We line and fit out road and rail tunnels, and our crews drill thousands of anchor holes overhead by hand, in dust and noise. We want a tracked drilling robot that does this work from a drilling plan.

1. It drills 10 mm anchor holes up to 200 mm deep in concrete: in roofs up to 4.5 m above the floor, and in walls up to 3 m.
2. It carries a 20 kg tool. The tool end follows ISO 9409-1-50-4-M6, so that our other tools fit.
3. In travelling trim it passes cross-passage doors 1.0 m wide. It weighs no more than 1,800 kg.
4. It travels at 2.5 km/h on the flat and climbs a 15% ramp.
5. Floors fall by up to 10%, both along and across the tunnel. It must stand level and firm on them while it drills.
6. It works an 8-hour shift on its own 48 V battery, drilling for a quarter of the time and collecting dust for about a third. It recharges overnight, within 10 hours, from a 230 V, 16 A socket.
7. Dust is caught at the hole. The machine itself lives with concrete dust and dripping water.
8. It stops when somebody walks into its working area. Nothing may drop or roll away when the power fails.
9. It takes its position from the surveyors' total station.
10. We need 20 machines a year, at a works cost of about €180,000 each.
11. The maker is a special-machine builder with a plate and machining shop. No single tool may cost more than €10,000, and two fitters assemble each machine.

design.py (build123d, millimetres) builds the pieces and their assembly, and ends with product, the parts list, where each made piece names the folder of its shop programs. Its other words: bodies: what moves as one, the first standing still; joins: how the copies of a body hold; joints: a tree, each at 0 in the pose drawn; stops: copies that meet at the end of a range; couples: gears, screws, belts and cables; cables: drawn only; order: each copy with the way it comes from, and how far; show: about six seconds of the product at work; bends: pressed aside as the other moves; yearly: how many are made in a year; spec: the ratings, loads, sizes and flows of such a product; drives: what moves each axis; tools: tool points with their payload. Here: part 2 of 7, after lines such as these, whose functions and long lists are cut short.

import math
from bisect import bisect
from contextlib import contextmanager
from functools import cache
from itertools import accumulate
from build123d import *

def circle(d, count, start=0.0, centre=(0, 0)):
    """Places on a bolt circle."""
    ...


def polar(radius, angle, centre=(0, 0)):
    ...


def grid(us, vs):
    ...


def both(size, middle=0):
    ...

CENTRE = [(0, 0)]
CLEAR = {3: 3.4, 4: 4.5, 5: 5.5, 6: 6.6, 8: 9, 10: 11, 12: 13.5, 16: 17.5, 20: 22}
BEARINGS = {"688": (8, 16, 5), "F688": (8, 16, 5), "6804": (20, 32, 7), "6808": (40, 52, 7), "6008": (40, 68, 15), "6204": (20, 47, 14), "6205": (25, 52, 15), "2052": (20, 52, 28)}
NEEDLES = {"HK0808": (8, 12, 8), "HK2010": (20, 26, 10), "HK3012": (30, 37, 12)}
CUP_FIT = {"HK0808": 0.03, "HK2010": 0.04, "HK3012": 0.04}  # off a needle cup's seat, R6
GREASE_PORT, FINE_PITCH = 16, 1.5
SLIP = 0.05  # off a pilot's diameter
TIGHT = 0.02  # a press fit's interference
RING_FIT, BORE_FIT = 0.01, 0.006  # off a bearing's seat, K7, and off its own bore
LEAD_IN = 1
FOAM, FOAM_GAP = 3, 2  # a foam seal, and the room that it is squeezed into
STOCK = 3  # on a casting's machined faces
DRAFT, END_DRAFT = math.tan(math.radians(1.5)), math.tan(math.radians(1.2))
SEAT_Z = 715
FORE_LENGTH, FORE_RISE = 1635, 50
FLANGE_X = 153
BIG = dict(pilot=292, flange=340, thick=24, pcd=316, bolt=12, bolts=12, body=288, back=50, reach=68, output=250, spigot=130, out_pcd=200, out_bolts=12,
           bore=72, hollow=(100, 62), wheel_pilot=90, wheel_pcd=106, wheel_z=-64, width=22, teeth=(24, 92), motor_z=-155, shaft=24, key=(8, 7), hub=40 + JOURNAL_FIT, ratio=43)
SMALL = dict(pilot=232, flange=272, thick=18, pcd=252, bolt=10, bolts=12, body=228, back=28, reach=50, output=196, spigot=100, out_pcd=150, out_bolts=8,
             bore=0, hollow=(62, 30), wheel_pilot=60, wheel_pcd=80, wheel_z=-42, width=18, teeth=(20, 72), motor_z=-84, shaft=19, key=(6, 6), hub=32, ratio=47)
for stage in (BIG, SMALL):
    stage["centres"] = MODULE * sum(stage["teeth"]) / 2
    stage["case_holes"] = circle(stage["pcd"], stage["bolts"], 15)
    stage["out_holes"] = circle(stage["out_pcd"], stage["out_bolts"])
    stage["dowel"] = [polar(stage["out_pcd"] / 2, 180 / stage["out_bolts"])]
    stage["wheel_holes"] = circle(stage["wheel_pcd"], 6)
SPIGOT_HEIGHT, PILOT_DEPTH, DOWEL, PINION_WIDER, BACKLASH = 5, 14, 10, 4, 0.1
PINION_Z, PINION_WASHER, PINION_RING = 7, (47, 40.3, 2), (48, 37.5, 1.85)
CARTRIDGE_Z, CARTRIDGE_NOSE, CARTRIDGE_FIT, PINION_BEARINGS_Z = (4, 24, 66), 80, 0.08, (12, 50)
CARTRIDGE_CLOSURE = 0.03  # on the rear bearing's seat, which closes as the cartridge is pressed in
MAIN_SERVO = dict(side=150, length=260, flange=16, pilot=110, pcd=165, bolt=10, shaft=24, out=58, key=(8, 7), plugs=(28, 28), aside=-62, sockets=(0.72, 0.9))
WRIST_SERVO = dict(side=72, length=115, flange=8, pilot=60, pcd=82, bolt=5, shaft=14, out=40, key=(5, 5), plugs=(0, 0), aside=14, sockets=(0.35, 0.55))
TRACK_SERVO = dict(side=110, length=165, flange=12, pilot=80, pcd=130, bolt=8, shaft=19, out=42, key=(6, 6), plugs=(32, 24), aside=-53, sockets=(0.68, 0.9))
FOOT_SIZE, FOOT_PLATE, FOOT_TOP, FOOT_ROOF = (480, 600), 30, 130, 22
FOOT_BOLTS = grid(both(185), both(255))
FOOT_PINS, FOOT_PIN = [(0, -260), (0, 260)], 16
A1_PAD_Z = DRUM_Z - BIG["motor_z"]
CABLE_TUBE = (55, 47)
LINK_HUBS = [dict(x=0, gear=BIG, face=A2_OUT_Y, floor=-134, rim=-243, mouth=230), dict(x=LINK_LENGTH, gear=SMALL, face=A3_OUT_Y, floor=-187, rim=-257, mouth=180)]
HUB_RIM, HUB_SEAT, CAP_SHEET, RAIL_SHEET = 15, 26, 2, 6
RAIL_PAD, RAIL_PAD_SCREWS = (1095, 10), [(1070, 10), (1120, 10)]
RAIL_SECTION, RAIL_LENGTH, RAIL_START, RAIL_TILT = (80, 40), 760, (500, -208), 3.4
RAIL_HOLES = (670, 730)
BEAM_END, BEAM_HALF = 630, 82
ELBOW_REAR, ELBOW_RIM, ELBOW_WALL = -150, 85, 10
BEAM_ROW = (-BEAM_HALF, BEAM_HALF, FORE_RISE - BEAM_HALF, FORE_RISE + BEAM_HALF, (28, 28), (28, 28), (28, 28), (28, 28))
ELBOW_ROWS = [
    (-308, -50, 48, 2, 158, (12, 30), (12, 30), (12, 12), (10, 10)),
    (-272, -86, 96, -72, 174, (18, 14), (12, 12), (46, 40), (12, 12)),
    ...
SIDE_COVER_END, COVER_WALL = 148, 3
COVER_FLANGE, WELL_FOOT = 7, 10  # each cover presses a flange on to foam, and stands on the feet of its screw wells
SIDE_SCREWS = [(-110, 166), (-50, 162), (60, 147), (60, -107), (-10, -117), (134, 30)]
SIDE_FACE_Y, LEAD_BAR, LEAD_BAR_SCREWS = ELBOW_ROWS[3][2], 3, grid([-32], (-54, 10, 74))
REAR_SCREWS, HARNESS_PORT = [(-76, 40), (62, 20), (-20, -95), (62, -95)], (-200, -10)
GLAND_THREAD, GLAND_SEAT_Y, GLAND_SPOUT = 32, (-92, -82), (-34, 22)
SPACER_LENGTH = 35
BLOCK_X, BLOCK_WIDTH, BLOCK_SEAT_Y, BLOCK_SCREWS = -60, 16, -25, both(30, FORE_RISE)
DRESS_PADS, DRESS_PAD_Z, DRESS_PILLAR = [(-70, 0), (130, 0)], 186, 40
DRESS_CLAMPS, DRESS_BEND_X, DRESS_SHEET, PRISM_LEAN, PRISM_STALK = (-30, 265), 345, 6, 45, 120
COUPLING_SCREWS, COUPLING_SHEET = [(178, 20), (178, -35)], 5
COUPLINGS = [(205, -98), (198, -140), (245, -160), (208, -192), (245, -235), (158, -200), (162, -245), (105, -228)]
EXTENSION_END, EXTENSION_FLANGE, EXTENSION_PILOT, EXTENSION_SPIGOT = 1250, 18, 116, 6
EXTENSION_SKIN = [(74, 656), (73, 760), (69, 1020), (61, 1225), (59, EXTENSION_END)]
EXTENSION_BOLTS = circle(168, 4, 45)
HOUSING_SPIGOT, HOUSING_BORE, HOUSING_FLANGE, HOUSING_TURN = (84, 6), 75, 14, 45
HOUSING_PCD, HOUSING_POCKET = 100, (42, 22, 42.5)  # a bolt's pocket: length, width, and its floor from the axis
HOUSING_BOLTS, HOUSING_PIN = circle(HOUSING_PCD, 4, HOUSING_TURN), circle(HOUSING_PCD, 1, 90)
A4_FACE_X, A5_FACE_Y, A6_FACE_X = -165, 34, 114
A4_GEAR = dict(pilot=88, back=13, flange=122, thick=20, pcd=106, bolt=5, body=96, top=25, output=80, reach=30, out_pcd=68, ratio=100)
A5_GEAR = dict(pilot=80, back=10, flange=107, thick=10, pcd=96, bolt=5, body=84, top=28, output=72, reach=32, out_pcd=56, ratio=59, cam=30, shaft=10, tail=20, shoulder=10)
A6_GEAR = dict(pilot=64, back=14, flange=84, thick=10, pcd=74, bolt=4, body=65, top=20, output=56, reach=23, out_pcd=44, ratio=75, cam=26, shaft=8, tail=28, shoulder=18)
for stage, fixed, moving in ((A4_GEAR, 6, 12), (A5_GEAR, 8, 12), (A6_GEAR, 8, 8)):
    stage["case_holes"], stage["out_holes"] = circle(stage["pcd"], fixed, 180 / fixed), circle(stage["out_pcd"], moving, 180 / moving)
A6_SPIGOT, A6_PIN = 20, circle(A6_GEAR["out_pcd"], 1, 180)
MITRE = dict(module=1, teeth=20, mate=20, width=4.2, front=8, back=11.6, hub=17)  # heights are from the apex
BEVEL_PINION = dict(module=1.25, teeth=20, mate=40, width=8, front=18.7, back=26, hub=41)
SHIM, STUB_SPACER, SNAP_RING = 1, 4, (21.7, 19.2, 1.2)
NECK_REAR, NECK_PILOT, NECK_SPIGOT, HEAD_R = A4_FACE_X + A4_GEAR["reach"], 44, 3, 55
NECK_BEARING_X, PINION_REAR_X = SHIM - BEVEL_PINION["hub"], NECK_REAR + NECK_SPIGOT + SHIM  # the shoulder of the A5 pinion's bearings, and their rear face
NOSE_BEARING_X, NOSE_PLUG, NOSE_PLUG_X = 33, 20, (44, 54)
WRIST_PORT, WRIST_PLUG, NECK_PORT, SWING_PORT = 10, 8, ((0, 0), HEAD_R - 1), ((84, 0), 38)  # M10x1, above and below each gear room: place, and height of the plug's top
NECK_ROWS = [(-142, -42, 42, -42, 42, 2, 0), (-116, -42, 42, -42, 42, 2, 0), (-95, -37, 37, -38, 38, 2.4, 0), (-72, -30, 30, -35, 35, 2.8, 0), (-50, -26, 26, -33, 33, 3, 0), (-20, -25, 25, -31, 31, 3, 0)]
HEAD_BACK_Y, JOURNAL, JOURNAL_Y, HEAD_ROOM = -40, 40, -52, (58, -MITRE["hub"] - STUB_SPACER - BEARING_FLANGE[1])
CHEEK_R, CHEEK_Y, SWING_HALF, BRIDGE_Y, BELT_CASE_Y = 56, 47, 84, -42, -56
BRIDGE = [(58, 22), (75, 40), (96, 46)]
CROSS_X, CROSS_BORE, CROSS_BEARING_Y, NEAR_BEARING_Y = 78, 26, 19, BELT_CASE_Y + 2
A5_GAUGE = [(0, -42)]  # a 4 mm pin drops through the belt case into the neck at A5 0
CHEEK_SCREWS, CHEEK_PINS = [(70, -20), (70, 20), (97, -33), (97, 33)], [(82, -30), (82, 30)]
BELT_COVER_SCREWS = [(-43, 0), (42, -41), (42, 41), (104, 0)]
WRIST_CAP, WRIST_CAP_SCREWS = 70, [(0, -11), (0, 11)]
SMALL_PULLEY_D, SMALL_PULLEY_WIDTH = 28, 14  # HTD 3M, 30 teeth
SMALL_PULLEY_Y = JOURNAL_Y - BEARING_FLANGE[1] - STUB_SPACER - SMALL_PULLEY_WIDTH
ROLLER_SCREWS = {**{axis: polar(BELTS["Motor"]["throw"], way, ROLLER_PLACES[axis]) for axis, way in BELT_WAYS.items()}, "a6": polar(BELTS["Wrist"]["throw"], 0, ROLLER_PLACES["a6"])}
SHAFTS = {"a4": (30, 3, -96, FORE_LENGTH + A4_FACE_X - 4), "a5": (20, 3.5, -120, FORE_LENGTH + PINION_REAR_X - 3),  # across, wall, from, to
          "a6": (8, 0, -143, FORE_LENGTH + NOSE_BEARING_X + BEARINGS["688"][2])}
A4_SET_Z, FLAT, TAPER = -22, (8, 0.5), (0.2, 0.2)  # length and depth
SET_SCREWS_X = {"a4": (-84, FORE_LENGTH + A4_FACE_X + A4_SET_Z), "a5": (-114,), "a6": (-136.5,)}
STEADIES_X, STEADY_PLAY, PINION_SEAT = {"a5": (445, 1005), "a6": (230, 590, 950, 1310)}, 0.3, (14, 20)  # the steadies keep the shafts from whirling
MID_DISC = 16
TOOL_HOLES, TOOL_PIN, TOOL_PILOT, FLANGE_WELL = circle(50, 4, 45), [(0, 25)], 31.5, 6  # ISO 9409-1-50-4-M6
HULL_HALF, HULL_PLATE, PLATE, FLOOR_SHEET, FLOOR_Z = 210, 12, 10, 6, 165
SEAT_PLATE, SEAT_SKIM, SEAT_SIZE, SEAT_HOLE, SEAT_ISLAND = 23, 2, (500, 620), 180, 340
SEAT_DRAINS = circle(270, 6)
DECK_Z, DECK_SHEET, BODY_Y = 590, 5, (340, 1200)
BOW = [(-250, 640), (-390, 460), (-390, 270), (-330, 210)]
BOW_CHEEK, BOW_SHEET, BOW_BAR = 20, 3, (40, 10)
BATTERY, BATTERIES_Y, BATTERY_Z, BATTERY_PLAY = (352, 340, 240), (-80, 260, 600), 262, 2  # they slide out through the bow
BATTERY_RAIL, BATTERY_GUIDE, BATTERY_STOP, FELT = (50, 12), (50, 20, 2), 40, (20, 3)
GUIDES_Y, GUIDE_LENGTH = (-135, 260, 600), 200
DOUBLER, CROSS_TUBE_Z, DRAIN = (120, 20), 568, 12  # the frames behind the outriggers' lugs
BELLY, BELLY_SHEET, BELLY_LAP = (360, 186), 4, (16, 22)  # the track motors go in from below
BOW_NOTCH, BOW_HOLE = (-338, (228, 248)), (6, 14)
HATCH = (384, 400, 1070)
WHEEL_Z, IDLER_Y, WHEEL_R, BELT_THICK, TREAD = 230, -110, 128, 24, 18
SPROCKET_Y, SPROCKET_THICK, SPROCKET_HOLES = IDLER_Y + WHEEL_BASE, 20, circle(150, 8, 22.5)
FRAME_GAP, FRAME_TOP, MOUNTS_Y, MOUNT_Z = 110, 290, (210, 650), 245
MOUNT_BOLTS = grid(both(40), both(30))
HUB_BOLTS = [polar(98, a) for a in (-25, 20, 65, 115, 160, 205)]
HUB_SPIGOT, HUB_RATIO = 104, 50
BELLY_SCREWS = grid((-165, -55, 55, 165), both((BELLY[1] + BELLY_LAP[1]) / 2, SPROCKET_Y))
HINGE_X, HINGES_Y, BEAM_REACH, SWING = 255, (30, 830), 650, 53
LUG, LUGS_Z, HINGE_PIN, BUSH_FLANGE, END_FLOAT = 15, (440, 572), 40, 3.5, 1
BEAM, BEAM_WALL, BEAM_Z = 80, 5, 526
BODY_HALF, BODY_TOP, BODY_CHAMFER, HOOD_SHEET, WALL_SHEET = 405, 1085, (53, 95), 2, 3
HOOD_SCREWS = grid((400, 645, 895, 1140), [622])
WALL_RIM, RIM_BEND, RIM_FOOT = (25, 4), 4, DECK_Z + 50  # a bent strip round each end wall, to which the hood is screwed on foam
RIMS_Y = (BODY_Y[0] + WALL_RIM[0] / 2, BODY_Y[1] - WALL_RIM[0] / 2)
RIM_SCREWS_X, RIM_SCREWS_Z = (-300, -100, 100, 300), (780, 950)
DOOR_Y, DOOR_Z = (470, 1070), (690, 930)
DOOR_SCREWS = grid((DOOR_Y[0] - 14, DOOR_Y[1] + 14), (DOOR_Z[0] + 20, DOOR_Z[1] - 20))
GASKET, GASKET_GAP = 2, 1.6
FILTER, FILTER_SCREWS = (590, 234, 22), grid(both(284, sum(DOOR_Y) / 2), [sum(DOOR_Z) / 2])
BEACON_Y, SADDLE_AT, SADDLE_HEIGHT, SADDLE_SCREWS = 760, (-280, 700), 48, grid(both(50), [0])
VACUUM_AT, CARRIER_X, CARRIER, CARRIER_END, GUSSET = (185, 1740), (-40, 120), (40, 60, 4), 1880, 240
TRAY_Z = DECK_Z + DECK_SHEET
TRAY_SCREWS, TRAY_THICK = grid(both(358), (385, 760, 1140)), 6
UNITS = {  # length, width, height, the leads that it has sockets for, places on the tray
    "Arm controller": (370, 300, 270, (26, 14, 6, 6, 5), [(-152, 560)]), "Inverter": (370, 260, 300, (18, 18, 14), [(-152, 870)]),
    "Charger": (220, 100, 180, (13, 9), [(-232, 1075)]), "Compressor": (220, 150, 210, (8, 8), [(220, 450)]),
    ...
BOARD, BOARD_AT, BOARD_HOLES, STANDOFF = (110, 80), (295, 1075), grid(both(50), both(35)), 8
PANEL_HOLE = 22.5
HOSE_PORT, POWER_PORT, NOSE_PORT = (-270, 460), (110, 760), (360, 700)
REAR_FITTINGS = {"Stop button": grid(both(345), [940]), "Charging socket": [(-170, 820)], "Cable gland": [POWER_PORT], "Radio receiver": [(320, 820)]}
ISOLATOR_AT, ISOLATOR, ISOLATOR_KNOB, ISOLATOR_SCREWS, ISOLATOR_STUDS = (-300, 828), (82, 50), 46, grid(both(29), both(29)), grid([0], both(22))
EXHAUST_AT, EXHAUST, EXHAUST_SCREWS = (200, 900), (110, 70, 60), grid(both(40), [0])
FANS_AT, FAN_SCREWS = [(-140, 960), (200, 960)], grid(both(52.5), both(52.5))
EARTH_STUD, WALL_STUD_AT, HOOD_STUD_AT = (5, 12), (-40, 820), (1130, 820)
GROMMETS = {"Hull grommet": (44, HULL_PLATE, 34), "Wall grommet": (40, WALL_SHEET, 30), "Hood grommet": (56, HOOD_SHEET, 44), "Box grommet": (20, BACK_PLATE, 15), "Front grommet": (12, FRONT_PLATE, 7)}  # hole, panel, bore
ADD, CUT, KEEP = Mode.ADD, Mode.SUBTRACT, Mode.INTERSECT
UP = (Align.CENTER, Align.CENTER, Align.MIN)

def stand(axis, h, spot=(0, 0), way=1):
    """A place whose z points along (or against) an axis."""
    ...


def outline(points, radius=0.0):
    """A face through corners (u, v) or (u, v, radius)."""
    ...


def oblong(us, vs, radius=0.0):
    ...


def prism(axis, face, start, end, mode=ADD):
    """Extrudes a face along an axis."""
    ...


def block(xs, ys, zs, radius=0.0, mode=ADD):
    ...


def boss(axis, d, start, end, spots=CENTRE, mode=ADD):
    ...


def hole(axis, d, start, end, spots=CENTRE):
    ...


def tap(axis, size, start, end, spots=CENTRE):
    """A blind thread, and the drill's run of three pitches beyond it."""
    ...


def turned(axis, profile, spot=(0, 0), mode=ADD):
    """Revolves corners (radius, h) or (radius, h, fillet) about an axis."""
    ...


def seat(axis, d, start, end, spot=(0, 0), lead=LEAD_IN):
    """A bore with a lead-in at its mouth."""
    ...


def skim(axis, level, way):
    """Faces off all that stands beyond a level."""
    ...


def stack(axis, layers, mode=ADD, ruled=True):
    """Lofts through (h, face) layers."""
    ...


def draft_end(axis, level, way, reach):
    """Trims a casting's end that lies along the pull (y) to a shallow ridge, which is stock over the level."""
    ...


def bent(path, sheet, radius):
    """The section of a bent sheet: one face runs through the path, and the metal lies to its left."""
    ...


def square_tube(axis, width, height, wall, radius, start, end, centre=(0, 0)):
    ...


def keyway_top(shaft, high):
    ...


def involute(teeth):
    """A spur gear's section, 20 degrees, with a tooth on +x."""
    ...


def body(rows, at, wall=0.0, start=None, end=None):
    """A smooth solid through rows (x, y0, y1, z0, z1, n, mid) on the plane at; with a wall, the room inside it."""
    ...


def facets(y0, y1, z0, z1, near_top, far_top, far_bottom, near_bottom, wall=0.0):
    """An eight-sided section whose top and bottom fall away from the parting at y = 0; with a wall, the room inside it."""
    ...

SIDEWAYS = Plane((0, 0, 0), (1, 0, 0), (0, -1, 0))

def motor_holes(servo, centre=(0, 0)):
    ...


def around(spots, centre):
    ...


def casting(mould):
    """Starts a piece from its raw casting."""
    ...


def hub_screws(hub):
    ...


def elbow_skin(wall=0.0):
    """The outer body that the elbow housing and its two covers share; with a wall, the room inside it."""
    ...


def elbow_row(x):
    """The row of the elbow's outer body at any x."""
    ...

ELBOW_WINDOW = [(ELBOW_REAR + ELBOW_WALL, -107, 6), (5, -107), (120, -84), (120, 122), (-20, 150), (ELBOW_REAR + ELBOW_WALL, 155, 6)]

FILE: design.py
def wells(axis, spots, floor, reach, way, skin):
    """Screw wells in a printed cover: tubes from its seat out to its skin, each with a floor for the head."""
    with BuildPart(mode=Mode.PRIVATE) as tubes:
        boss(axis, 16, floor, floor + way * reach, spots)
        add(skin, mode=KEEP)
    add(tubes.part)
    hole(axis, 10, floor + way * 8, floor + way * reach, spots)
    hole(axis, CLEAR[5], floor, floor + way * 8, spots)


def well_feet(axis, spots, start, end):
    boss(axis, WELL_FOOT, start, end, spots)
    hole(axis, CLEAR[5], start, end, spots)


@cache
def make_rear_cover():
    rim = ELBOW_REAR - FOAM_GAP
    with BuildPart() as room:
        add(elbow_skin(COVER_WALL))
        block((-400, rim - COVER_WALL), both(300), both(300), mode=KEEP)
    with BuildPart() as cover:
        add(elbow_skin())
        add(room.part, mode=CUT)
        prism("X", facets(*elbow_row(ELBOW_REAR), wall=COVER_FLANGE), rim - COVER_WALL - 1, ELBOW_REAR, CUT)
        wells("X", REAR_SCREWS, ELBOW_REAR, 170, -1, elbow_skin(1))
        block((-400, rim), both(300), both(300), mode=KEEP)
        well_feet("X", REAR_SCREWS, rim, ELBOW_REAR)
        boss("Y", GLAND_THREAD + 16, *GLAND_SEAT_Y, [HARNESS_PORT])  # the harness's gland
        hole("Y", GLAND_THREAD + 0.5, *GLAND_SEAT_Y, [HARNESS_PORT])
    return cover.part


@cache
def make_rear_cover_seal():
    """It lies on the housing's rear face and on the side cover's rear flange; x and y are the forearm's y and z."""
    with BuildPart() as seal:
        prism("Z", facets(*elbow_row(ELBOW_REAR)), 0, FOAM)
        prism("Z", facets(*elbow_row(ELBOW_REAR), wall=COVER_FLANGE), 0, FOAM, CUT)
    return seal.part


def side_edge(inset, rear):
    """The corners of the side cover's rim in x and z, moved in by so much."""
    xs, fall = (rear, ELBOW_ROWS[4][0], SIDE_COVER_END - inset), DRAFT * ELBOW_RIM + inset
    return [(x, elbow_row(x)[2] + fall) for x in xs] + [(x, elbow_row(x)[3] - fall) for x in xs[::-1]]


@cache
def make_side_cover():
    rim = ELBOW_RIM + FOAM_GAP
    with BuildPart() as room:
        add(elbow_skin(COVER_WALL))
        block((ELBOW_REAR + COVER_WALL, SIDE_COVER_END - COVER_WALL), (rim + COVER_WALL, 300), both(300), mode=KEEP)
    with BuildPart() as cover:
        add(elbow_skin())
        add(room.part, mode=CUT)
        prism("Y", outline(side_edge(COVER_FLANGE + 2, ELBOW_REAR - 1)), ELBOW_RIM, rim + COVER_WALL + 1, CUT)
        prism("X", facets(*elbow_row(ELBOW_REAR), wall=COVER_FLANGE + 1), ELBOW_REAR - 1, ELBOW_REAR + COVER_WALL + 1, CUT)
        wells("Y", SIDE_SCREWS, ELBOW_RIM, 100, 1, elbow_skin(1))
        block((ELBOW_REAR, SIDE_COVER_END), (rim, 300), both(300), mode=KEEP)
        well_feet("Y", SIDE_SCREWS, rim, ELBOW_RIM)
        hole("Y", CLEAR[4], SIDE_FACE_Y, SIDE_FACE_Y - COVER_WALL, LEAD_BAR_SCREWS)
    return cover.part


@cache
def make_side_cover_seal():
    """x and y are the forearm's x and z."""
    with BuildPart() as seal:
        add(plate(outline(side_edge(0, ELBOW_REAR)), FOAM, (WELL_FOOT + 0.5, SIDE_SCREWS)))
        prism("Z", outline(ELBOW_WINDOW, 20), 0, FOAM, CUT)
    return seal.part


@cache
def make_lead_bar():
    """The elbow motor's leads are tied to it, inside the side cover."""
    (x, low), *_, (_, high) = LEAD_BAR_SCREWS
    return plate(oblong(both(7, x), (low - 10, high + 10), 3), LEAD_BAR, (4, LEAD_BAR_SCREWS))


EXTENSION_RECESS = (50, 100, 42)  # a bolt's pocket: from, to across the axis, and length


@cache
def extension_mould():
    """The forearm extension's outer body and its core, about the A4 axis."""
    y0, y1, z0, z1, *corners = BEAM_ROW
    with BuildPart() as skin:
        flange = lambda wall: facets(y0, y1, z0 - FORE_RISE, z1 - FORE_RISE, *corners, wall=wall)
        stack("X", [(BEAM_END - 14, flange(0)), (BEAM_END + EXTENSION_FLANGE + 4, flange(0)), (BEAM_END + 60, facets(-66, 66, -66, 66, *[(36, 36)] * 4))])
        turned("X", [(0, BEAM_END), (74, BEAM_END), *[(r, x, 200) for r, x in EXTENSION_SKIN[1:-1]], (EXTENSION_SKIN[-1][0], EXTENSION_END + 8), (0, EXTENSION_END + 8)])
        draft_end("X", BEAM_END - EXTENSION_SPIGOT, -1, 100)
        draft_end("X", EXTENSION_END, 1, 70)
    with BuildPart() as core:
        socket = HOUSING_SPIGOT[0] / 2 - STOCK
        turned("X", [(0, BEAM_END - 76), (50, BEAM_END - 70), (50, BEAM_END + 20, 20), (63, BEAM_END + 80, 60), (60, 1020, 200), (54, 1185, 30), (socket, 1210, 20), (socket, EXTENSION_END + 60), (0, EXTENSION_END + 66)])
    return skin.part, [core.part]


@cache
def make_extension():
    near, far, length = EXTENSION_RECESS
    with BuildPart() as extension:
        casting(extension_mould())
        skim("X", BEAM_END, -1)
        rear, r = BEAM_END - EXTENSION_SPIGOT, (EXTENSION_PILOT - 3 * SLIP) / 2
        turned("X", [(50, BEAM_END), (50, rear), (r - LEAD_IN, rear), (r, rear + LEAD_IN), (r, BEAM_END)])
        skim("X", EXTENSION_END, 1)
        seat("X", HOUSING_SPIGOT[0], EXTENSION_END, EXTENSION_END - HOUSING_SPIGOT[1] - 2)
        shoulder = BEAM_END + EXTENSION_FLANGE
        for y, z in grid(both(1), both(1)):
            prism("Y", oblong((shoulder, shoulder + length), sorted((z * (near - 4), z * far)), 5), y * near, y * far, CUT)
        hole("X", CLEAR[10], BEAM_END, shoulder, EXTENSION_BOLTS)
        tap("X", 8, EXTENSION_END, EXTENSION_END - 19, HOUSING_BOLTS)
        hole("X", 6, EXTENSION_END, EXTENSION_END - 9, HOUSING_PIN)
    return extension.part


def housing_pocket():
    length, width, _ = HOUSING_POCKET
    return oblong((EXTENSION_END + HOUSING_FLANGE, EXTENSION_END + HOUSING_FLANGE + length), both(width / 2), 4)


@cache
def make_wrist_housing():
    """Its bolts' pockets lie on y and z; it is fitted turned by HOUSING_TURN."""
    (spigot, length), face, pilot = HOUSING_SPIGOT, FORE_LENGTH + A4_FACE_X, A4_GEAR["pilot"] / 2
    r, rear, bore = (spigot - SLIP) / 2, EXTENSION_END - length, HOUSING_BORE / 2
    unturned = lambda spots: [polar(math.hypot(u, v), math.degrees(math.atan2(v, u)) - HOUSING_TURN) for u, v in spots]
    with BuildPart() as housing:
        turned("X", [(bore, rear), (r - LEAD_IN, rear), (r, rear + LEAD_IN), (r, EXTENSION_END), (57, EXTENSION_END), (58, EXTENSION_END + 1), (61, face - 40), (61, face - 1), (60, face),
                     (pilot + 0.5, face), (pilot, face - 0.5), (pilot, face - 15), (bore, face - 15)])
        for axis, side in grid("YZ", both(1)):
            prism(axis, housing_pocket(), side * HOUSING_POCKET[2], side * 70, CUT)
        hole("X", CLEAR[8], EXTENSION_END, EXTENSION_END + HOUSING_FLANGE, unturned(HOUSING_BOLTS))
        hole("X", 6, EXTENSION_END, EXTENSION_END + 8, unturned(HOUSING_PIN))
        tap("X", A4_GEAR["bolt"], face, face - 13, unturned(A4_GEAR["case_holes"]))
    return housing.part


@cache
def neck_mould():
    """The wrist neck's outer body and its core; it is parted at y = 0."""
    with BuildPart() as skin:
        add(body(NECK_ROWS, SIDEWAYS))
        turned("Y", [(0, JOURNAL_Y - 2), (JOURNAL / 2 + 2, JOURNAL_Y - 2), (JOURNAL / 2 + 3, HEAD_BACK_Y - 2), (HEAD_R - 1.2, HEAD_BACK_Y - 2), (HEAD_R, 0), (HEAD_R - 1, A5_FACE_Y + 2), (0, A5_FACE_Y + 2)])
        draft_end("X", NECK_REAR, -1, 60)
    with BuildPart() as core:
        r, floor = HEAD_ROOM[0] / 2 - STOCK, HEAD_ROOM[1] + STOCK
        turned("Y", [(0, floor), (r, floor, 5), (r, A5_FACE_Y + 2), (r - 2, A5_FACE_Y + 32), (0, A5_FACE_Y + 32)])
        turned("X", [(0, NECK_REAR - 36), (12, NECK_REAR - 35), (12, 0), (0, 0)])
    return skin.part, [core.part]


NOSE_STEPS = [(14, 20), (BEARINGS["688"][1] - RING_FIT, NOSE_BEARING_X), (NOSE_PLUG - FINE_PITCH, NOSE_PLUG_X[0] - 5), (NOSE_PLUG, NOSE_PLUG_X[0] - 2.5)]  # way, seat, tap drill, thread


@cache
def make_neck():
    room, floor = HEAD_ROOM
    with BuildPart() as neck:
        casting(neck_mould())
        skim("X", NECK_REAR, -1)
        hole("Y", 2 * HEAD_R + 6, A5_FACE_Y, A5_FACE_Y + 5)
        r = JOURNAL / 2
        turned("Y", [(0, JOURNAL_Y), (r - 0.5, JOURNAL_Y), (r, JOURNAL_Y + 0.5), (r, JOURNAL_Y + 7), (r + 1.5, JOURNAL_Y + 7), (r + 1.5, HEAD_BACK_Y), (HEAD_R + 3, HEAD_BACK_Y), (HEAD_R + 3, JOURNAL_Y - 5), (0, JOURNAL_Y - 5)], mode=CUT)
        seat("Y", A5_GEAR["pilot"], A5_FACE_Y, A5_FACE_Y - A5_GEAR["back"] - 1, lead=0.5)
        hole("Y", room, A5_FACE_Y, floor)
        hole("Y", BEARINGS["688"][1] - RING_FIT, floor, JOURNAL_Y)
        tap("Y", A5_GEAR["bolt"], A5_FACE_Y, A5_FACE_Y - 12, A5_GEAR["case_holes"])
        seat("X", NECK_PILOT, NECK_REAR, NECK_REAR + NECK_SPIGOT + 0.2, lead=0.5)
        hole("X", BEARINGS["6804"][1] - RING_FIT, NECK_REAR, NECK_BEARING_X)
        hole("X", 29, NECK_REAR, -22)
        tap("X", 5, NECK_REAR, NECK_REAR + 11, A4_GEAR["out_holes"])
        for d, depth in NOSE_STEPS:
            hole("X", d, HEAD_R + 1, depth)
        hole("Y", 4, HEAD_BACK_Y, HEAD_BACK_Y + 8, A5_GAUGE)
        hole("Z", WRIST_PORT, *both(HEAD_R + 1), [NECK_PORT[0]])
    return neck.part


def cheek(inset=0.0, front=A6_FACE_X):
    """The swing housing seen along A5."""
    r, tip = CHEEK_R - inset, BRIDGE[-1][1] - inset
    return outline([(-r, -r, r), (30, -r, 100), (front - inset, -tip, max(6 - inset / 2, 1)), (front - inset, tip, max(6 - inset / 2, 1)), (30, r, 100), (-r, r, r)])


SWING_PARTING = CHEEK_Y + 4


@cache
def swing_mould():
    """The swing housing, cast solid: one cheek, and the bridge that carries A6."""
    front = A6_FACE_X + 5
    with BuildPart() as skin:
        rounding = [(SWING_HALF - 10 + 10 * math.sin(t), 0.7 + 10 - 10 * math.cos(t)) for t in (math.radians(a) for a in (0, 22, 45, 68, 90))]
        stack("Y", [(y, cheek(inset, front)) for y, inset in [(CHEEK_Y, 0.15), (SWING_PARTING, 0), *rounding]])
        bridge = lambda inset: outline([*[(x + inset, -z + inset) for x, z in BRIDGE], (front - 0.5 - inset, -45.5 + inset), (front - 0.5 - inset, 45.5 - inset), *[(x + inset, z - inset) for x, z in BRIDGE[::-1]]], 6)
        stack("Y", [(CHEEK_Y + 1, bridge(0.3)), (BRIDGE_Y - 2, bridge(2.2))])
    return skin.part, []


@cache
def make_swing_housing():
    floor = A5_FACE_Y + A5_GEAR["reach"]
    with BuildPart() as swing:
        casting(swing_mould())
        skim("X", A6_FACE_X, 1)
        skim("Y", BRIDGE_Y, -1)
        hole("Y", A5_GEAR["body"] + 4, CHEEK_Y, floor - 3)
        hole("Y", A5_GEAR["output"], CHEEK_Y, floor)
        hole("Y", WRIST_CAP + 1, SWING_HALF, SWING_HALF - 2.5)
        hole("Y", CLEAR[5], floor, SWING_HALF, A5_GEAR["out_holes"])
        hole("Y", 10, floor + 9, SWING_HALF, A5_GEAR["out_holes"])
        tap("Y", 3, SWING_HALF - 2.5, SWING_HALF - 9.5, WRIST_CAP_SCREWS)
        seat("X", A6_GEAR["pilot"], A6_FACE_X, A6_FACE_X - A6_GEAR["back"] - 1, lead=0.5)
        hole("X", 28, A6_FACE_X, CROSS_X)
        tap("X", A6_GEAR["bolt"], A6_FACE_X, A6_FACE_X - 12, A6_GEAR["case_holes"])
        hole("Y", CROSS_BORE, BRIDGE_Y, CROSS_BEARING_Y - 5, [(CROSS_X, 0)])
        hole("Y", BEARINGS["688"][1] - RING_FIT, BRIDGE_Y, CROSS_BEARING_Y, [(CROSS_X, 0)])
        hole("Y", 12, BRIDGE_Y, CROSS_BEARING_Y + 2, [(CROSS_X, 0)])
        tap("Y", 5, BRIDGE_Y, BRIDGE_Y + 13, CHEEK_SCREWS)
        hole("Y", 4, BRIDGE_Y, BRIDGE_Y + 10, CHEEK_PINS)
        hole("Z", WRIST_PORT, *both(CHEEK_R), [SWING_PORT[0]])
    return swing.part


# ---------------------------------------------------------------- Small pieces of the arm
@cache
def make_belt_case():
    """The second cheek of the swing housing."""
    with BuildPart() as case:
        prism("Y", cheek(), BRIDGE_Y, BELT_CASE_Y)
        seat("Y", BEARINGS["6808"][1] - RING_FIT, BRIDGE_Y, JOURNAL_Y, lead=0.5)
        hole("Y", 48, BRIDGE_Y, BELT_CASE_Y)
        seat("Y", BEARINGS["688"][1] - RING_FIT, BRIDGE_Y, NEAR_BEARING_Y, (CROSS_X, 0), 0.5)
        hole("Y", 13, BRIDGE_Y, BELT_CASE_Y, [(CROSS_X, 0)])
        hole("Y", CLEAR[5], BRIDGE_Y, BELT_CASE_Y, CHEEK_SCREWS)
        hole("Y", 10, BELT_CASE_Y, BELT_CASE_Y + 6, CHEEK_SCREWS)
        hole("Y", 4, BRIDGE_Y, BELT_CASE_Y, CHEEK_PINS + A5_GAUGE)
        hole("Y", 5, BRIDGE_Y, BELT_CASE_Y, BELT_COVER_SCREWS + [ROLLER_SCREWS["a6"]])
    return case.part


@cache
def make_belt_cover():
    with BuildPart() as skin:
        prism("Y", cheek(), BELT_CASE_Y, -SWING_HALF)
        fillet(skin.faces().sort_by(Axis.Y)[0].edges(), 5.5)
    with BuildPart() as cover:
        add(skin.part)
        prism("Y", cheek(COVER_WALL), BELT_CASE_Y, -SWING_HALF + COVER_WALL + 1, CUT)
        wells("Y", BELT_COVER_SCREWS, BELT_CASE_Y, 30, -1, skin.part)
    return cover.part


def round_cover(d, sheet, size, spots):
    with BuildPart() as cover:
        with BuildSketch():
            Circle(d / 2)
            with Locations(*spots):
                Circle(CLEAR[size] / 2, mode=CUT)
        extrude(amount=sheet)
    return cover.part


@cache
def make_wrist_cap():
    return round_cover(WRIST_CAP, CAP_SHEET, 3, WRIST_CAP_SCREWS)


def hub_cover(hub):
    return round_cover(hub["mouth"] + 2 * HUB_RIM, CAP_SHEET, 5, around(hub_screws(hub), (-hub["x"], 0)))


@cache
def make_shoulder_cover():
    return hub_cover(LINK_HUBS[0])


@cache
def make_elbow_cover():
    return hub_cover(LINK_HUBS[1])


@cache
def make_tool_flange():
    """ISO 9409-1-50-4-M6; z = 0 is its face. A spigot centres it on the A6 reducer, and a dowel clocks it."""
    back, pilot, bore = A6_FACE_X + A6_GEAR["reach"] - FLANGE_X, TOOL_PILOT / 2, A6_SPIGOT / 2
    with BuildPart() as flange:
        turned("Z", [(bore, back + 0.5), (bore + 0.5, back), (31, back), (31.5, back + 0.5), (31.5, -0.5), (31, 0), (pilot + 0.5, 0), (pilot, -0.5), (pilot, -7), (bore, -7)])
        hole("Z", CLEAR[5], 0, back, A6_GEAR["out_holes"])
        hole("Z", 9, 0, -FLANGE_WELL, A6_GEAR["out_holes"])
        tap("Z", 6, 0, -10, TOOL_HOLES)
        hole("Z", 6, 0, -7, TOOL_PIN)
        hole("Z", 5, back, back + 6, A6_PIN)
    return flange.part


def input_wheel(stage):
    with BuildPart() as wheel:
        prism("Z", involute(stage["teeth"][1]), 0, stage["width"])
        hole("Z", stage["wheel_pilot"], 0, stage["width"])
        hole("Z", CLEAR[6], 0, stage["width"], stage["wheel_holes"])
    return wheel.part


def pinion_length(stage):
    return stage["wheel_z"] + 2 - stage["motor_z"] - PINION_Z


def pinion(stage, play=0.0):
    """z = 0 is the end next to the motor."""
    length, (wide, high) = pinion_length(stage), stage["key"]
    teeth = length - stage["width"] - PINION_WIDER
    boss("Z", stage["hub"], 0, teeth)
    prism("Z", involute(stage["teeth"][0]), teeth, length)
    hole("Z", stage["shaft"] + play, 0, length)
    block((0, keyway_top(stage["shaft"], high)), both(wide / 2), (0, length), mode=CUT)


@cache
def make_main_wheel():
    return input_wheel(BIG)


@cache
def make_elbow_wheel():
    return input_wheel(SMALL)


@cache
def make_main_pinion():
    """Its bearings lie between a washer behind its teeth and a circlip; the motor's shaft slides into it with assembly paste."""
    (outside, root, groove), rear, r = PINION_RING, PINION_BEARINGS_Z[0] - PINION_Z, BIG["hub"] / 2
    with BuildPart() as gear:
        pinion(BIG, SLIP)
        turned("Z", [(root / 2, rear - groove), (outside / 2, rear - groove), (outside / 2, rear), (root / 2, rear)], mode=CUT)
        turned("Z", [(r - LEAD_IN, 0), (r + LEAD_IN, 0), (r + LEAD_IN, 2 * LEAD_IN)], mode=CUT)
    return gear.part


@cache
def make_pinion_washer():
    return make_ring(*PINION_WASHER)


@cache
def make_elbow_pinion():
    """A set screw opposite the key locks it."""
    with BuildPart() as gear:
        pinion(SMALL)
        hole("X", 5, 0, -SMALL["hub"] / 2, [(0, 7)])
    return gear.part


@cache
def make_pinion_cartridge():
    """Pressed into the motor's pilot bore, down to its shoulder; z = 0 is the motor's flange."""
    (rear, shoulder, front), (_, outside, width), (first, second) = CARTRIDGE_Z, BEARINGS["6008"], PINION_BEARINGS_Z
    rim, nose, r = (MAIN_SERVO["pilot"] + CARTRIDGE_FIT) / 2, CARTRIDGE_NOSE / 2, (outside - RING_FIT) / 2
    wide = r + CARTRIDGE_CLOSURE / 2
    with BuildPart() as cartridge:
        turned("Z", [(wide + 0.5, rear), (rim - 0.5, rear), (rim, rear + 0.5), (rim, shoulder - LEAD_IN), (rim - LEAD_IN, shoulder), (nose, shoulder), (nose, front - LEAD_IN), (nose - LEAD_IN, front),
                     (r + 0.5, front), (r, front - 0.5), (r, second), (r - 3, second), (r - 3, first + width), (wide, first + width), (wide, rear + 0.5)])
    return cartridge.part


def sleeve(outside, inside, length, edge=0.5):
    """A turned sleeve on z = 0, with broken outer edges."""
    with BuildPart() as ring:
        turned("Z", [(inside / 2, 0), (outside / 2 - edge, 0), (outside / 2, edge), (outside / 2, length - edge), (outside / 2 - edge, length), (inside / 2, length)])
    return ring.part


CABLE_TUBE_Z = (FOOT_TOP - 10, A1_PAD_Z)


@cache
def make_cable_tube():
    return sleeve(CABLE_TUBE[0] + 4 * TIGHT, CABLE_TUBE[1], CABLE_TUBE_Z[1] - CABLE_TUBE_Z[0], 1)


def screw_flat(d, z):
    """A flat on +x of a shaft, for a set screw at z."""
    block((d / 2 - FLAT[1], d), both(d / 2), both(FLAT[0] / 2, z), mode=CUT)


def drive_shaft(axis):
    """Its rear end has a lead-in, to find its bearings."""
    (d, wall, start, end), (run, fall) = SHAFTS[axis], TAPER
    r, bore = d / 2, d / 2 - wall if wall else 0
    with BuildPart() as shaft:
        turned("Z", [(bore, 0), (r - fall, 0), (r, run), (r, end - start), (bore, end - start)])
        for x in SET_SCREWS_X[axis]:
            screw_flat(d, x - start)
        if axis == "a5":
            hole("Z", PINION_SEAT[0], end - start, end - start - PINION_SEAT[1])
        if axis == "a6":
            tap("Z", 4, end - start, end - start - 10)
    return shaft.part


@cache
def make_outer_shaft():
    return drive_shaft("a4")


@cache
def make_middle_shaft():
    return drive_shaft("a5")


@cache
def make_inner_shaft():
    return drive_shaft("a6")


def steady(axis, round_it, length):
    """A ring that is bonded on one shaft, on the bench, and runs in the bore of the next, which is greased for life."""
    d, wall, *_ = SHAFTS[round_it]
    return sleeve(d - 2 * wall - STEADY_PLAY, SHAFTS[axis][0] + SLIP, length)


@cache
def make_outer_steady():
    return steady("a5", "a4", 20)


@cache
def make_inner_steady():
    return steady("a6", "a5", 16)


@cache
def make_bearing_disc():
    """Carries the middle of the outer shaft; it is shut in by the extension's spigot."""
    (_, outside, width), rim = NEEDLES["HK3012"], (EXTENSION_PILOT + 4 * TIGHT) / 2
    r, floor = (outside - CUP_FIT["HK3012"]) / 2, MID_DISC - width - 1
    with BuildPart() as disc:
        turned("Z", [(r - 2, 0), (rim - LEAD_IN, 0), (rim, LEAD_IN), (rim, MID_DISC - 0.5), (rim - 0.5, MID_DISC), (r + 0.5, MID_DISC), (r, MID_DISC - 0.5), (r, floor), (r - 2, floor)])
    return disc.part


def plain_pin(d, length):
    with BuildPart() as pin:
        turned("Z", [(0, 0), (d / 2 - 0.5, 0), (d / 2, 0.5), (d / 2, length - 0.5), (d / 2 - 0.5, length), (0, length)])
    return pin.part


def pulley_shaft(end):
    with BuildPart() as shaft:
        add(plain_pin(8, end - SMALL_PULLEY_Y))
        screw_flat(8, SMALL_PULLEY_WIDTH / 2)
    return shaft.part


@cache
def make_stub_shaft():
    return pulley_shaft(-MITRE["front"])


@cache
def make_cross_shaft():
    return pulley_shaft(CROSS_BEARING_Y)


def gear_spacer(length):
    """Stands between a mitre gear and a bearing's inner ring; it is faced to the length that sets the mesh."""
    return sleeve(10.5, 8 + SLIP, length, 0.2)


@cache
def make_stub_spacer():
    return gear_spacer(STUB_SPACER)


@cache
def make_near_spacer():
    return gear_spacer(-MITRE["hub"] - NEAR_BEARING_Y - BEARINGS["688"][2])


@cache
def make_far_spacer():
    return gear_spacer(MITRE["front"] + CROSS_BEARING_Y - BEARINGS["688"][2])


@cache
def make_nose_spacer():
    return gear_spacer(MITRE["front"] + NOSE_BEARING_X)


@cache
def make_nose_ring():
    """The nose plug clamps the inner shaft's bearing through it."""
    _, outside, width = BEARINGS["688"]
    return sleeve(outside - 0.1, outside - 3, NOSE_PLUG_X[0] - NOSE_BEARING_X - width, 0.2)


@cache
def make_pinion_spacer():
    bore, _, width = BEARINGS["6804"]
    return sleeve(23.5, bore + SLIP, -BEVEL_PINION["hub"] - PINION_REAR_X - 2 * width, 0.2)


@cache
def make_bearing_block():
    """Carries the rear end of the outer shaft."""
    base, (_, outside, width) = BLOCK_SEAT_Y, NEEDLES["HK3012"]
    with BuildPart() as bracket:
        prism("X", oblong((base, 26), both(38), 3), -BLOCK_WIDTH / 2, BLOCK_WIDTH / 2)
        seat("X", outside - CUP_FIT["HK3012"], BLOCK_WIDTH / 2, BLOCK_WIDTH / 2 - width - 1, lead=0.5)
        hole("X", outside - 4, -BLOCK_WIDTH / 2, BLOCK_WIDTH / 2)
        hole("Y", CLEAR[6], base, 26, [(0, z - FORE_RISE) for z in BLOCK_SCREWS])
    return bracket.part


@cache
def make_motor_spacer():
    """Sets the A6 motor back, to make room for its coupling."""
    half, pilot = WRIST_SERVO["side"] / 2, WRIST_SERVO["pilot"]
    with BuildPart() as spacer:
        block(both(half), both(half), (-SPACER_LENGTH, 0), 5)
        boss("Z", pilot - SLIP, 0, 3)
        hole("Z", 44, 3, -SPACER_LENGTH)
        hole("Z", pilot, -SPACER_LENGTH, -SPACER_LENGTH + 5)
        hole("Z", CLEAR[5], 0, -SPACER_LENGTH, motor_holes(WRIST_SERVO))
    return spacer.part

@cache
def make_hose_rail():
    """An 80 x 40 slotted profile, along z."""
    wide, high = RAIL_SECTION
    slot = lambda: outline([(-4, 1), (-4, -4), (-10, -4), (-10, -6), (-4.5, -12), (4.5, -12), (10, -6), (10, -4), (4, -4), (4, 1)], 0.6)
    with BuildPart() as rail:
        with BuildSketch():
            RectangleRounded(wide, high, 4)
            with Locations(*[Rot(0, 0, a) * Pos(x, high / 2) for a in (0, 180) for x in both(20)], *[Rot(0, 0, a) * Pos(0, wide / 2) for a in (90, 270)]):
                add(slot(), mode=CUT)
            with Locations((-20, 0), (20, 0)):
                Circle(3.4, mode=CUT)
            RectangleRounded(14, 18, 3, mode=CUT)
        extrude(amount=RAIL_LENGTH)
        hole("Y", 8, high / 2, 0, [(0, z) for z in RAIL_HOLES])
    return rail.part


RAIL_SCREWS = [polar(h, RAIL_TILT, RAIL_START) for h in RAIL_HOLES]


@cache
def make_rail_bracket():
    """Holds the hose rail off the link arm."""
    (a, z), (b, _), (c, low), (d, lower) = *RAIL_PAD_SCREWS, *RAIL_SCREWS
    with BuildPart() as bracket:
        with BuildSketch():
            add(outline([(a - 22, z + 20), (b + 22, z + 20), (d + 20, lower + 10), (d + 20, lower - 22), (c - 20, low - 22), (c - 20, low + 80), (a - 22, z - 20)], 10))
            with Locations(*RAIL_PAD_SCREWS, *RAIL_SCREWS):
                Circle(CLEAR[8] / 2, mode=CUT)
        extrude(amount=RAIL_SHEET)
    return bracket.part


@cache
def make_pillar():
    return sleeve(32, CLEAR[10], DRESS_PILLAR)


DRESS_Z = DRESS_PAD_Z + DRESS_PILLAR
PRISM_SEAT = Pos(DRESS_BEND_X, 0, DRESS_Z) * Rot(0, PRISM_LEAN, 0) * Pos(38, 0, DRESS_SHEET)
DRESS_SCREWS = grid(DRESS_CLAMPS, both(46))


@cache
def make_dress_plate():
    """Carries the conduit's retractor, and the prism on its bent tip."""
    with BuildPart() as plate:
        prism("Y", bent([(-95, DRESS_Z), (DRESS_BEND_X, DRESS_Z), polar(60, -PRISM_LEAN, (DRESS_BEND_X, DRESS_Z))], DRESS_SHEET, 9), -58, 58)
        hole("Z", CLEAR[10], DRESS_Z, DRESS_Z + DRESS_SHEET, DRESS_PADS)
        hole("Z", 6, DRESS_Z, DRESS_Z + DRESS_SHEET, DRESS_SCREWS)
        with Locations(PRISM_SEAT):
            Cylinder(CLEAR[8] / 2, 3 * DRESS_SHEET, mode=CUT)
    return plate.part


@cache
def make_prism_stalk():
    with BuildPart() as stalk:
        turned("Z", [(0, 0), (13.5, 0), (14, 0.5), (14, PRISM_STALK - 0.5), (13.5, PRISM_STALK), (0, PRISM_STALK)])
        tap("Z", 8, 0, 16)
        tap("Z", 8, PRISM_STALK, PRISM_STALK - 16)
    return stalk.part


@cache
def make_coupling_plate():
    with BuildPart() as plate:
        with BuildSketch():
            add(outline([(160, 36), (198, 36), (228, -90), (268, -145), (268, -255), (150, -268), (80, -245), (88, -205), (160, -150)], 10))
            with Locations(*COUPLING_SCREWS):
                Circle(CLEAR[5] / 2, mode=CUT)
            with Locations(*COUPLINGS):
                Circle(8.25, mode=CUT)
        extrude(amount=COUPLING_SHEET)
    return plate.part


# ---------------------------------------------------------------- Hull
def plate(face, thickness, *holes):
    """A flat piece on z = 0; holes are (diameter, places)."""
    with BuildPart() as flat:
        with BuildSketch():
            add(face)
            for d, spots in holes:
                with Locations(*spots):
                    Circle(d / 2, mode=CUT)
        extrude(amount=thickness)
    return flat.part


SPROCKET = (SPROCKET_Y, WHEEL_Z)
SEAT_UNDER, HULL_INSIDE, FLOOR_TOP = SEAT_Z - SEAT_PLATE, HULL_HALF - HULL_PLATE, FLOOR_Z + FLOOR_SHEET
PORT_BACK, PORT_Z = 150, 552
CABLE_PORTS = [(HINGES_Y[0] + PORT_BACK, PORT_Z), (HINGES_Y[1] - PORT_BACK, PORT_Z)]


@cache
def make_hull_side():
    """x and y are the machine's y and z."""
    step = BODY_Y[0] - 10
    edge = [BOW[0], (*BOW[1], 20), (*BOW[2], 20), (*BOW[3], 20), (-200, FLOOR_Z - 5, 40), (1100, FLOOR_Z - 5, 40), (BODY_Y[1], 260, 40), (BODY_Y[1], DECK_Z), (step, DECK_Z, 8), (step, SEAT_UNDER), (BOW[0][0], SEAT_UNDER)]
    mounts = [spot for y in MOUNTS_Y for spot in around(MOUNT_BOLTS, (y, MOUNT_Z))]
    return plate(outline(edge), HULL_PLATE, (12, mounts), (HUB_SPIGOT + 0.5, [SPROCKET]), (10, around(HUB_BOLTS, SPROCKET)), (8, motor_holes(TRACK_SERVO, SPROCKET)), (GROMMETS["Hull grommet"][0], CABLE_PORTS))


@cache
def make_hull_floor():
    """The belly and the vented stern in one."""
    with BuildPart() as floor:
        prism("X", bent([(-312, 208), (-200, FLOOR_Z), (1098, FLOOR_Z), (BODY_Y[1], FLOOR_Z + 102), (BODY_Y[1], DECK_Z)], FLOOR_SHEET, 10), -HULL_INSIDE, HULL_INSIDE)
        for x, z in grid(both(80, CARRIER_X[0]), range(360, 510, 20)):
            prism("Y", oblong(both(55, x), both(4, z), 4), BODY_Y[1], BODY_Y[1] - FLOOR_SHEET, CUT)
        block(both(BELLY[0] / 2), both(BELLY[1] / 2, SPROCKET_Y), (FLOOR_Z, FLOOR_TOP), 15, CUT)
        hole("Z", 6, FLOOR_Z, FLOOR_TOP, BELLY_SCREWS)
        hole("Z", DRAIN, FLOOR_Z, FLOOR_TOP, grid(both(HULL_INSIDE - 24), (-160, 400, 790)))
    return floor.part


@cache
def make_belly_cover():
    (wide, long), (side, end) = BELLY, BELLY_LAP
    return plate(oblong(both(wide / 2 + side), both(long / 2 + end, SPROCKET_Y), 8), BELLY_SHEET, (CLEAR[6], BELLY_SCREWS), (DRAIN, [(0, SPROCKET_Y)]))


def hull_section(top):
    """The room between the hull's sides; its lower corners are cut away, to clear the welds and let water through."""
    half = [(HULL_INSIDE - 20, FLOOR_TOP), (HULL_INSIDE, FLOOR_TOP + 20), (HULL_INSIDE, top)]
    return outline(half + [(-u, v) for u, v in half[::-1]])


@cache
def make_bulkhead():
    """Joins the rear outriggers' lugs across the hull."""
    with BuildPart() as bulkhead:
        prism("Z", hull_section(DECK_Z), 0, HULL_PLATE)
        block(both(130), (FLOOR_TOP + 50, LUGS_Z[0] - 50), (0, HULL_PLATE), 40, CUT)
    return bulkhead.part


@cache
def make_floor_rib():
    """With the doublers and the cross tube it makes a frame round the batteries, behind the front lugs."""
    return plate(hull_section(BATTERY_Z - BATTERY_RAIL[1]), HULL_PLATE)


@cache
def make_doubler():
    return plate(oblong(both(DOUBLER[0] / 2), (BATTERY_Z, CROSS_TUBE_Z + BEAM / 2 + 10), 5), DOUBLER[1])


@cache
def make_cross_tube():
    with BuildPart() as tube:
        square_tube("X", BEAM, BEAM, BEAM_WALL, 10, *both(HULL_INSIDE - DOUBLER[1]))
    return tube.part


@cache
def make_bow_cheek():
    """Doubles the hull side's front edge; a lashing hook goes into its notch."""
    (root, (low, high)), (d, down) = BOW_NOTCH, BOW_HOLE
    (y, z), foot = BOW[2], BOW[3]
    edge = lambda h: (y + (foot[0] - y) * (z - h) / (z - foot[1]), h)
    with BuildPart() as cheek_plate:
        prism("Z", outline([BOW[0], (*BOW[1], 20), (*BOW[2], 20), edge(high), (root, high, 4), (root, low, 4), edge(low), (-336, 216), (-300, 250, 6), (-340, 290, 20), (-340, 443, 20), (-210, 610, 6)]), 0, BOW_CHEEK)
        with Locations(Pos(*polar(down, -45, BOW[2])) * Rot(0, 0, 45) * stand("X", 0, (0, BOW_CHEEK / 2))):
            Cylinder(d / 2, 2 * d, align=UP, mode=CUT)
    return cheek_plate.part


BOW_HALF = HULL_INSIDE - BOW_CHEEK
BOW_SKIN = [(-250, 633.5), (-386, 458.5), (-386, 271.5), (-326, 211.5)]


def on_bow(k, along):
    """A place on the inside of the bow plate's k-th face, so far down it; z points outward."""
    a, b = (Vector(0, *p) for p in BOW_SKIN[k:k + 2])
    way = (b - a).normalized()
    return Plane(a + way * along, (1, 0, 0), way.cross(Vector(1, 0, 0))).location * Pos(0, 0, -BOW_SHEET)


BOW_BARS, BOW_SCREWS = [on_bow(0, 40), on_bow(2, 52)], grid(both(150), [0])


@cache
def make_bow_plate():
    with BuildPart() as bow:
        prism("X", bent(BOW_SKIN, BOW_SHEET, 3), 0.5 - BOW_HALF, BOW_HALF - 0.5)
        with Locations(*[bar * Pos(*spot) for bar in BOW_BARS for spot in BOW_SCREWS]):
            Cylinder(CLEAR[8] / 2, 4 * BOW_SHEET, mode=CUT)
    return bow.part


@cache
def make_bow_bar():
    with BuildPart() as bar:
        block(both(BOW_HALF), both(BOW_BAR[0] / 2), (-BOW_BAR[1], 0))
        hole("Z", 8, 0, -BOW_BAR[1], BOW_SCREWS)
    return bar.part


@cache
def make_seat_rib():
    return plate(oblong(both(HULL_INSIDE), (SEAT_UNDER - 60, SEAT_UNDER), 5), PLATE)


@cache
def make_arm_seat():
    """Under the foot's sole it is milled flat, to z = 0."""
    with BuildPart() as seat_plate:
        block(both(SEAT_SIZE[0] / 2), both(SEAT_SIZE[1] / 2), (-SEAT_PLATE, 0), 25)
        boss("Z", SEAT_ISLAND, 0, SEAT_SKIM)
        hole("Z", SEAT_HOLE, SEAT_SKIM, -SEAT_PLATE)
        hole("Z", CLEAR[6], SEAT_SKIM, -SEAT_PLATE, SEAT_DRAINS)
        hole("Z", 20, 0, -SEAT_PLATE, FOOT_BOLTS)
        hole("Z", FOOT_PIN, 0, -SEAT_PLATE, FOOT_PINS)
    return seat_plate.part


BATTERY_RAIL_X, BATTERY_ROW = HULL_INSIDE - BATTERY_RAIL[0] / 2, (BATTERIES_Y[0] - BATTERY[1] / 2, BATTERIES_Y[-1] + BATTERY[1] / 2)
BATTERY_STOPS_Y, STOP_SCREW_X = (BATTERY_ROW[0] - BATTERY_STOP / 2, BATTERY_ROW[1] + BATTERY_STOP / 2), BATTERY_RAIL_X - 13


@cache
def make_battery_rail():
    """x points toward the hull's side."""
    with BuildPart() as rail:
        block(both(BATTERY_RAIL[0] / 2), (BATTERY_ROW[0] - BATTERY_STOP, BATTERY_ROW[1] + BATTERY_STOP), (-BATTERY_RAIL[1], 0))
        hole("Z", 8, 0, -BATTERY_RAIL[1], grid([STOP_SCREW_X - BATTERY_RAIL_X], BATTERY_STOPS_Y))
    return rail.part


@cache
def make_battery_guide():
    """On edge it guides the batteries' side; flat, it holds them down."""
    with BuildPart() as guide:
        square_tube("Y", *BATTERY_GUIDE, 4, *both(GUIDE_LENGTH / 2))
    return guide.part


@cache
def make_battery_stop():
    """Its slots let it be pushed home against the batteries."""
    with BuildPart() as bar:
        with BuildSketch():
            RectangleRounded(BATTERY[0] - 4, BATTERY_STOP, 4)
            with Locations(*grid(both(STOP_SCREW_X), [0])):
                SlotOverall(16, CLEAR[8], rotation=90, mode=CUT)
        extrude(amount=PLATE)
    return bar.part


DECK_HALF = BODY_HALF - HOOD_SHEET


@cache
def make_deck():
    with BuildPart() as deck:
        prism("Y", bent([(-DECK_HALF, RIM_FOOT), (-DECK_HALF, DECK_Z), (DECK_HALF, DECK_Z), (DECK_HALF, RIM_FOOT)], DECK_SHEET, 5), *BODY_Y)
        block(both(HATCH[0] / 2), HATCH[1:], (DECK_Z, TRAY_Z), 10, CUT)
        hole("Z", 5, DECK_Z, TRAY_Z, TRAY_SCREWS)
        hole("X", 5, -BODY_HALF, BODY_HALF, HOOD_SCREWS)
    return deck.part


RIM_INSET = HOOD_SHEET + FOAM_GAP


def hood_line(inset, low):
    """The hood's outer face in x and z, from a height on its right side over the roof, moved in by so much."""
    run, rise = BODY_CHAMFER
    turn = math.atan2(run, rise)
    half = [(BODY_HALF - inset, low), (BODY_HALF - inset, BODY_TOP - rise - inset * math.tan(turn / 2)), (BODY_HALF - run - inset * math.tan(math.pi / 4 - turn / 2), BODY_TOP - inset)]
    return half + [(-u, v) for u, v in half[::-1]]


def body_wall():
    """The body's end walls, in x and z."""
    flange, (right, *roof, left) = DECK_HALF - DECK_SHEET - 0.2, hood_line(RIM_INSET + WALL_RIM[1], RIM_FOOT)
    return outline([(flange, TRAY_Z, 6), (flange, RIM_FOOT), right, *[(*corner, RIM_BEND) for corner in roof], left, (-flange, RIM_FOOT), (-flange, TRAY_Z, 6)])


def rim_holes(d, ys):
    hole("Z", d, BODY_TOP, BODY_TOP - 10, grid(RIM_SCREWS_X, ys))
    hole("X", d, -BODY_HALF, BODY_HALF, grid(ys, RIM_SCREWS_Z))


@cache
def make_wall_rim():
    width, thick = WALL_RIM
    with BuildPart() as rim:
        prism("Y", bent(hood_line(RIM_INSET, RIM_FOOT), thick, RIM_BEND), *both(width / 2))
        rim_holes(5, [0])
    return rim.part


@cache
def make_hood_seal():
    width, thick = WALL_RIM
    with BuildPart() as seal:
        prism("Y", bent(hood_line(RIM_INSET - FOAM, RIM_FOOT), FOAM, RIM_BEND + thick), *both(width / 2))
        rim_holes(CLEAR[5], [0])
    return seal.part


@cache
def make_front_wall():
    return plate(body_wall(), WALL_SHEET, (GROMMETS["Wall grommet"][0], [NOSE_PORT]), (CLEAR[5], around(EXHAUST_SCREWS, EXHAUST_AT)))


@cache
def make_rear_wall():
    """Carries the stop buttons, the isolator and the fans' grilles."""
    grille = CENTRE + circle(36, 6) + circle(72, 12) + circle(104, 18)
    at_fans = lambda spots: [spot for fan in FANS_AT for spot in around(spots, fan)]
    return plate(body_wall(), WALL_SHEET, (PANEL_HOLE, [spot for spots in REAR_FITTINGS.values() for spot in spots]), (11, at_fans(grille)), (CLEAR[4], at_fans(FAN_SCREWS)), (EARTH_STUD[0], [WALL_STUD_AT]),
                 (ISOLATOR_KNOB + 1, [ISOLATOR_AT]), (CLEAR[5], around(ISOLATOR_SCREWS, ISOLATOR_AT)))


def on_shoulder(side):
    """The middle of the hood's chamfer; z points outward."""
    run, rise = BODY_CHAMFER
    return Plane((side * (BODY_HALF - run / 2), BEACON_Y, BODY_TOP - rise / 2), (0, 1, 0), (side * rise, 0, run)).location


CLINCH_HOLE = 6.4


@cache
def make_hood():
    with BuildPart() as hood:
        prism("Y", bent(hood_line(0, DECK_Z + 8), HOOD_SHEET, RIM_BEND + WALL_RIM[1] + FOAM_GAP), BODY_Y[0] - 2, BODY_Y[1] + 2)
        rim_holes(CLEAR[5], RIMS_Y)
        prism("X", oblong(DOOR_Y, DOOR_Z, 10), -BODY_HALF, BODY_HALF, CUT)
        hole("X", CLINCH_HOLE, -BODY_HALF, BODY_HALF, DOOR_SCREWS)
        hole("X", CLEAR[5], -BODY_HALF, BODY_HALF, HOOD_SCREWS)
        hole("X", EARTH_STUD[0], -BODY_HALF, 0, [HOOD_STUD_AT])
        hole("Z", GROMMETS["Hood grommet"][0], BODY_TOP, BODY_TOP - HOOD_SHEET, [HOSE_PORT])
        hole("Z", CLINCH_HOLE, BODY_TOP, BODY_TOP - HOOD_SHEET, around(SADDLE_SCREWS, SADDLE_AT))
        with Locations(on_shoulder(1), on_shoulder(-1)):
            Cylinder(PANEL_HOLE / 2, 3 * HOOD_SHEET, mode=CUT)
    return hood.part


def door_outline():
    return oblong((DOOR_Y[0] - 28, DOOR_Y[1] + 28), (DOOR_Z[0] - 14, DOOR_Z[1] + 14), 10)


@cache
def make_service_door():
    return plate(door_outline(), HOOD_SHEET, (CLEAR[5], DOOR_SCREWS))


@cache
def make_door_gasket():
    with BuildPart() as gasket:
        add(plate(door_outline(), GASKET, (7, DOOR_SCREWS)))
        block(DOOR_Y, DOOR_Z, (0, GASKET), 10, CUT)
    return gasket.part


@cache
def make_vent_door():
    """The fans blow filtered air into the body, which keeps the dust out; it leaves here through a second filter."""
    with BuildPart() as door:
        add(make_service_door())
        with BuildSketch(), Locations((sum(DOOR_Y) / 2, sum(DOOR_Z) / 2)), GridLocations(140, 16, 4, 14):
            SlotOverall(125, 8)
        extrude(amount=HOOD_SHEET, mode=CUT)
        hole("Z", CLEAR[5], 0, HOOD_SHEET, FILTER_SCREWS)
    return door.part


def unit_feet(name):
    length, width, *_ = UNITS[name]
    return grid(both(length / 2 + 7), both(width / 2 - 14) if width > 145 else [0])


TRAY_SLOT, SLOT_CORNER = ((50, 84), (430, 1000)), 15


@cache
def make_control_tray():
    with BuildPart() as tray:
        block(both(370), (BODY_Y[0] + 30, BODY_Y[1] - 44), (0, TRAY_THICK), 8)
        block(*TRAY_SLOT, (0, TRAY_THICK), SLOT_CORNER, CUT)
        hole("Z", CLEAR[5], 0, TRAY_THICK, TRAY_SCREWS)
        hole("Z", 5, 0, TRAY_THICK, [spot for name, unit in UNITS.items() for at in unit[-1] for spot in around(unit_feet(name), at)])
        hole("Z", 3, 0, TRAY_THICK, around(BOARD_HOLES, BOARD_AT))
    return tray.part


@cache
def make_interface_board():
    return plate(oblong(both(BOARD[0] / 2), both(BOARD[1] / 2), 3), 1.6, (3.2, BOARD_HOLES))


@cache
def make_carrier_arm():
    with BuildPart() as arm:
        square_tube("Y", *CARRIER, 8, BODY_Y[1], CARRIER_END, (0, DECK_Z - CARRIER[1] / 2))
    return arm.part


@cache
def make_carrier_gusset():
    """x and y are the machine's y and z."""
    stern, top = BODY_Y[1], DECK_Z - CARRIER[1]
    return plate(outline([(stern, top), (stern, top - GUSSET), (stern + 15, top - GUSSET), (stern + GUSSET, top - 15), (stern + GUSSET, top)]), FLOOR_SHEET)
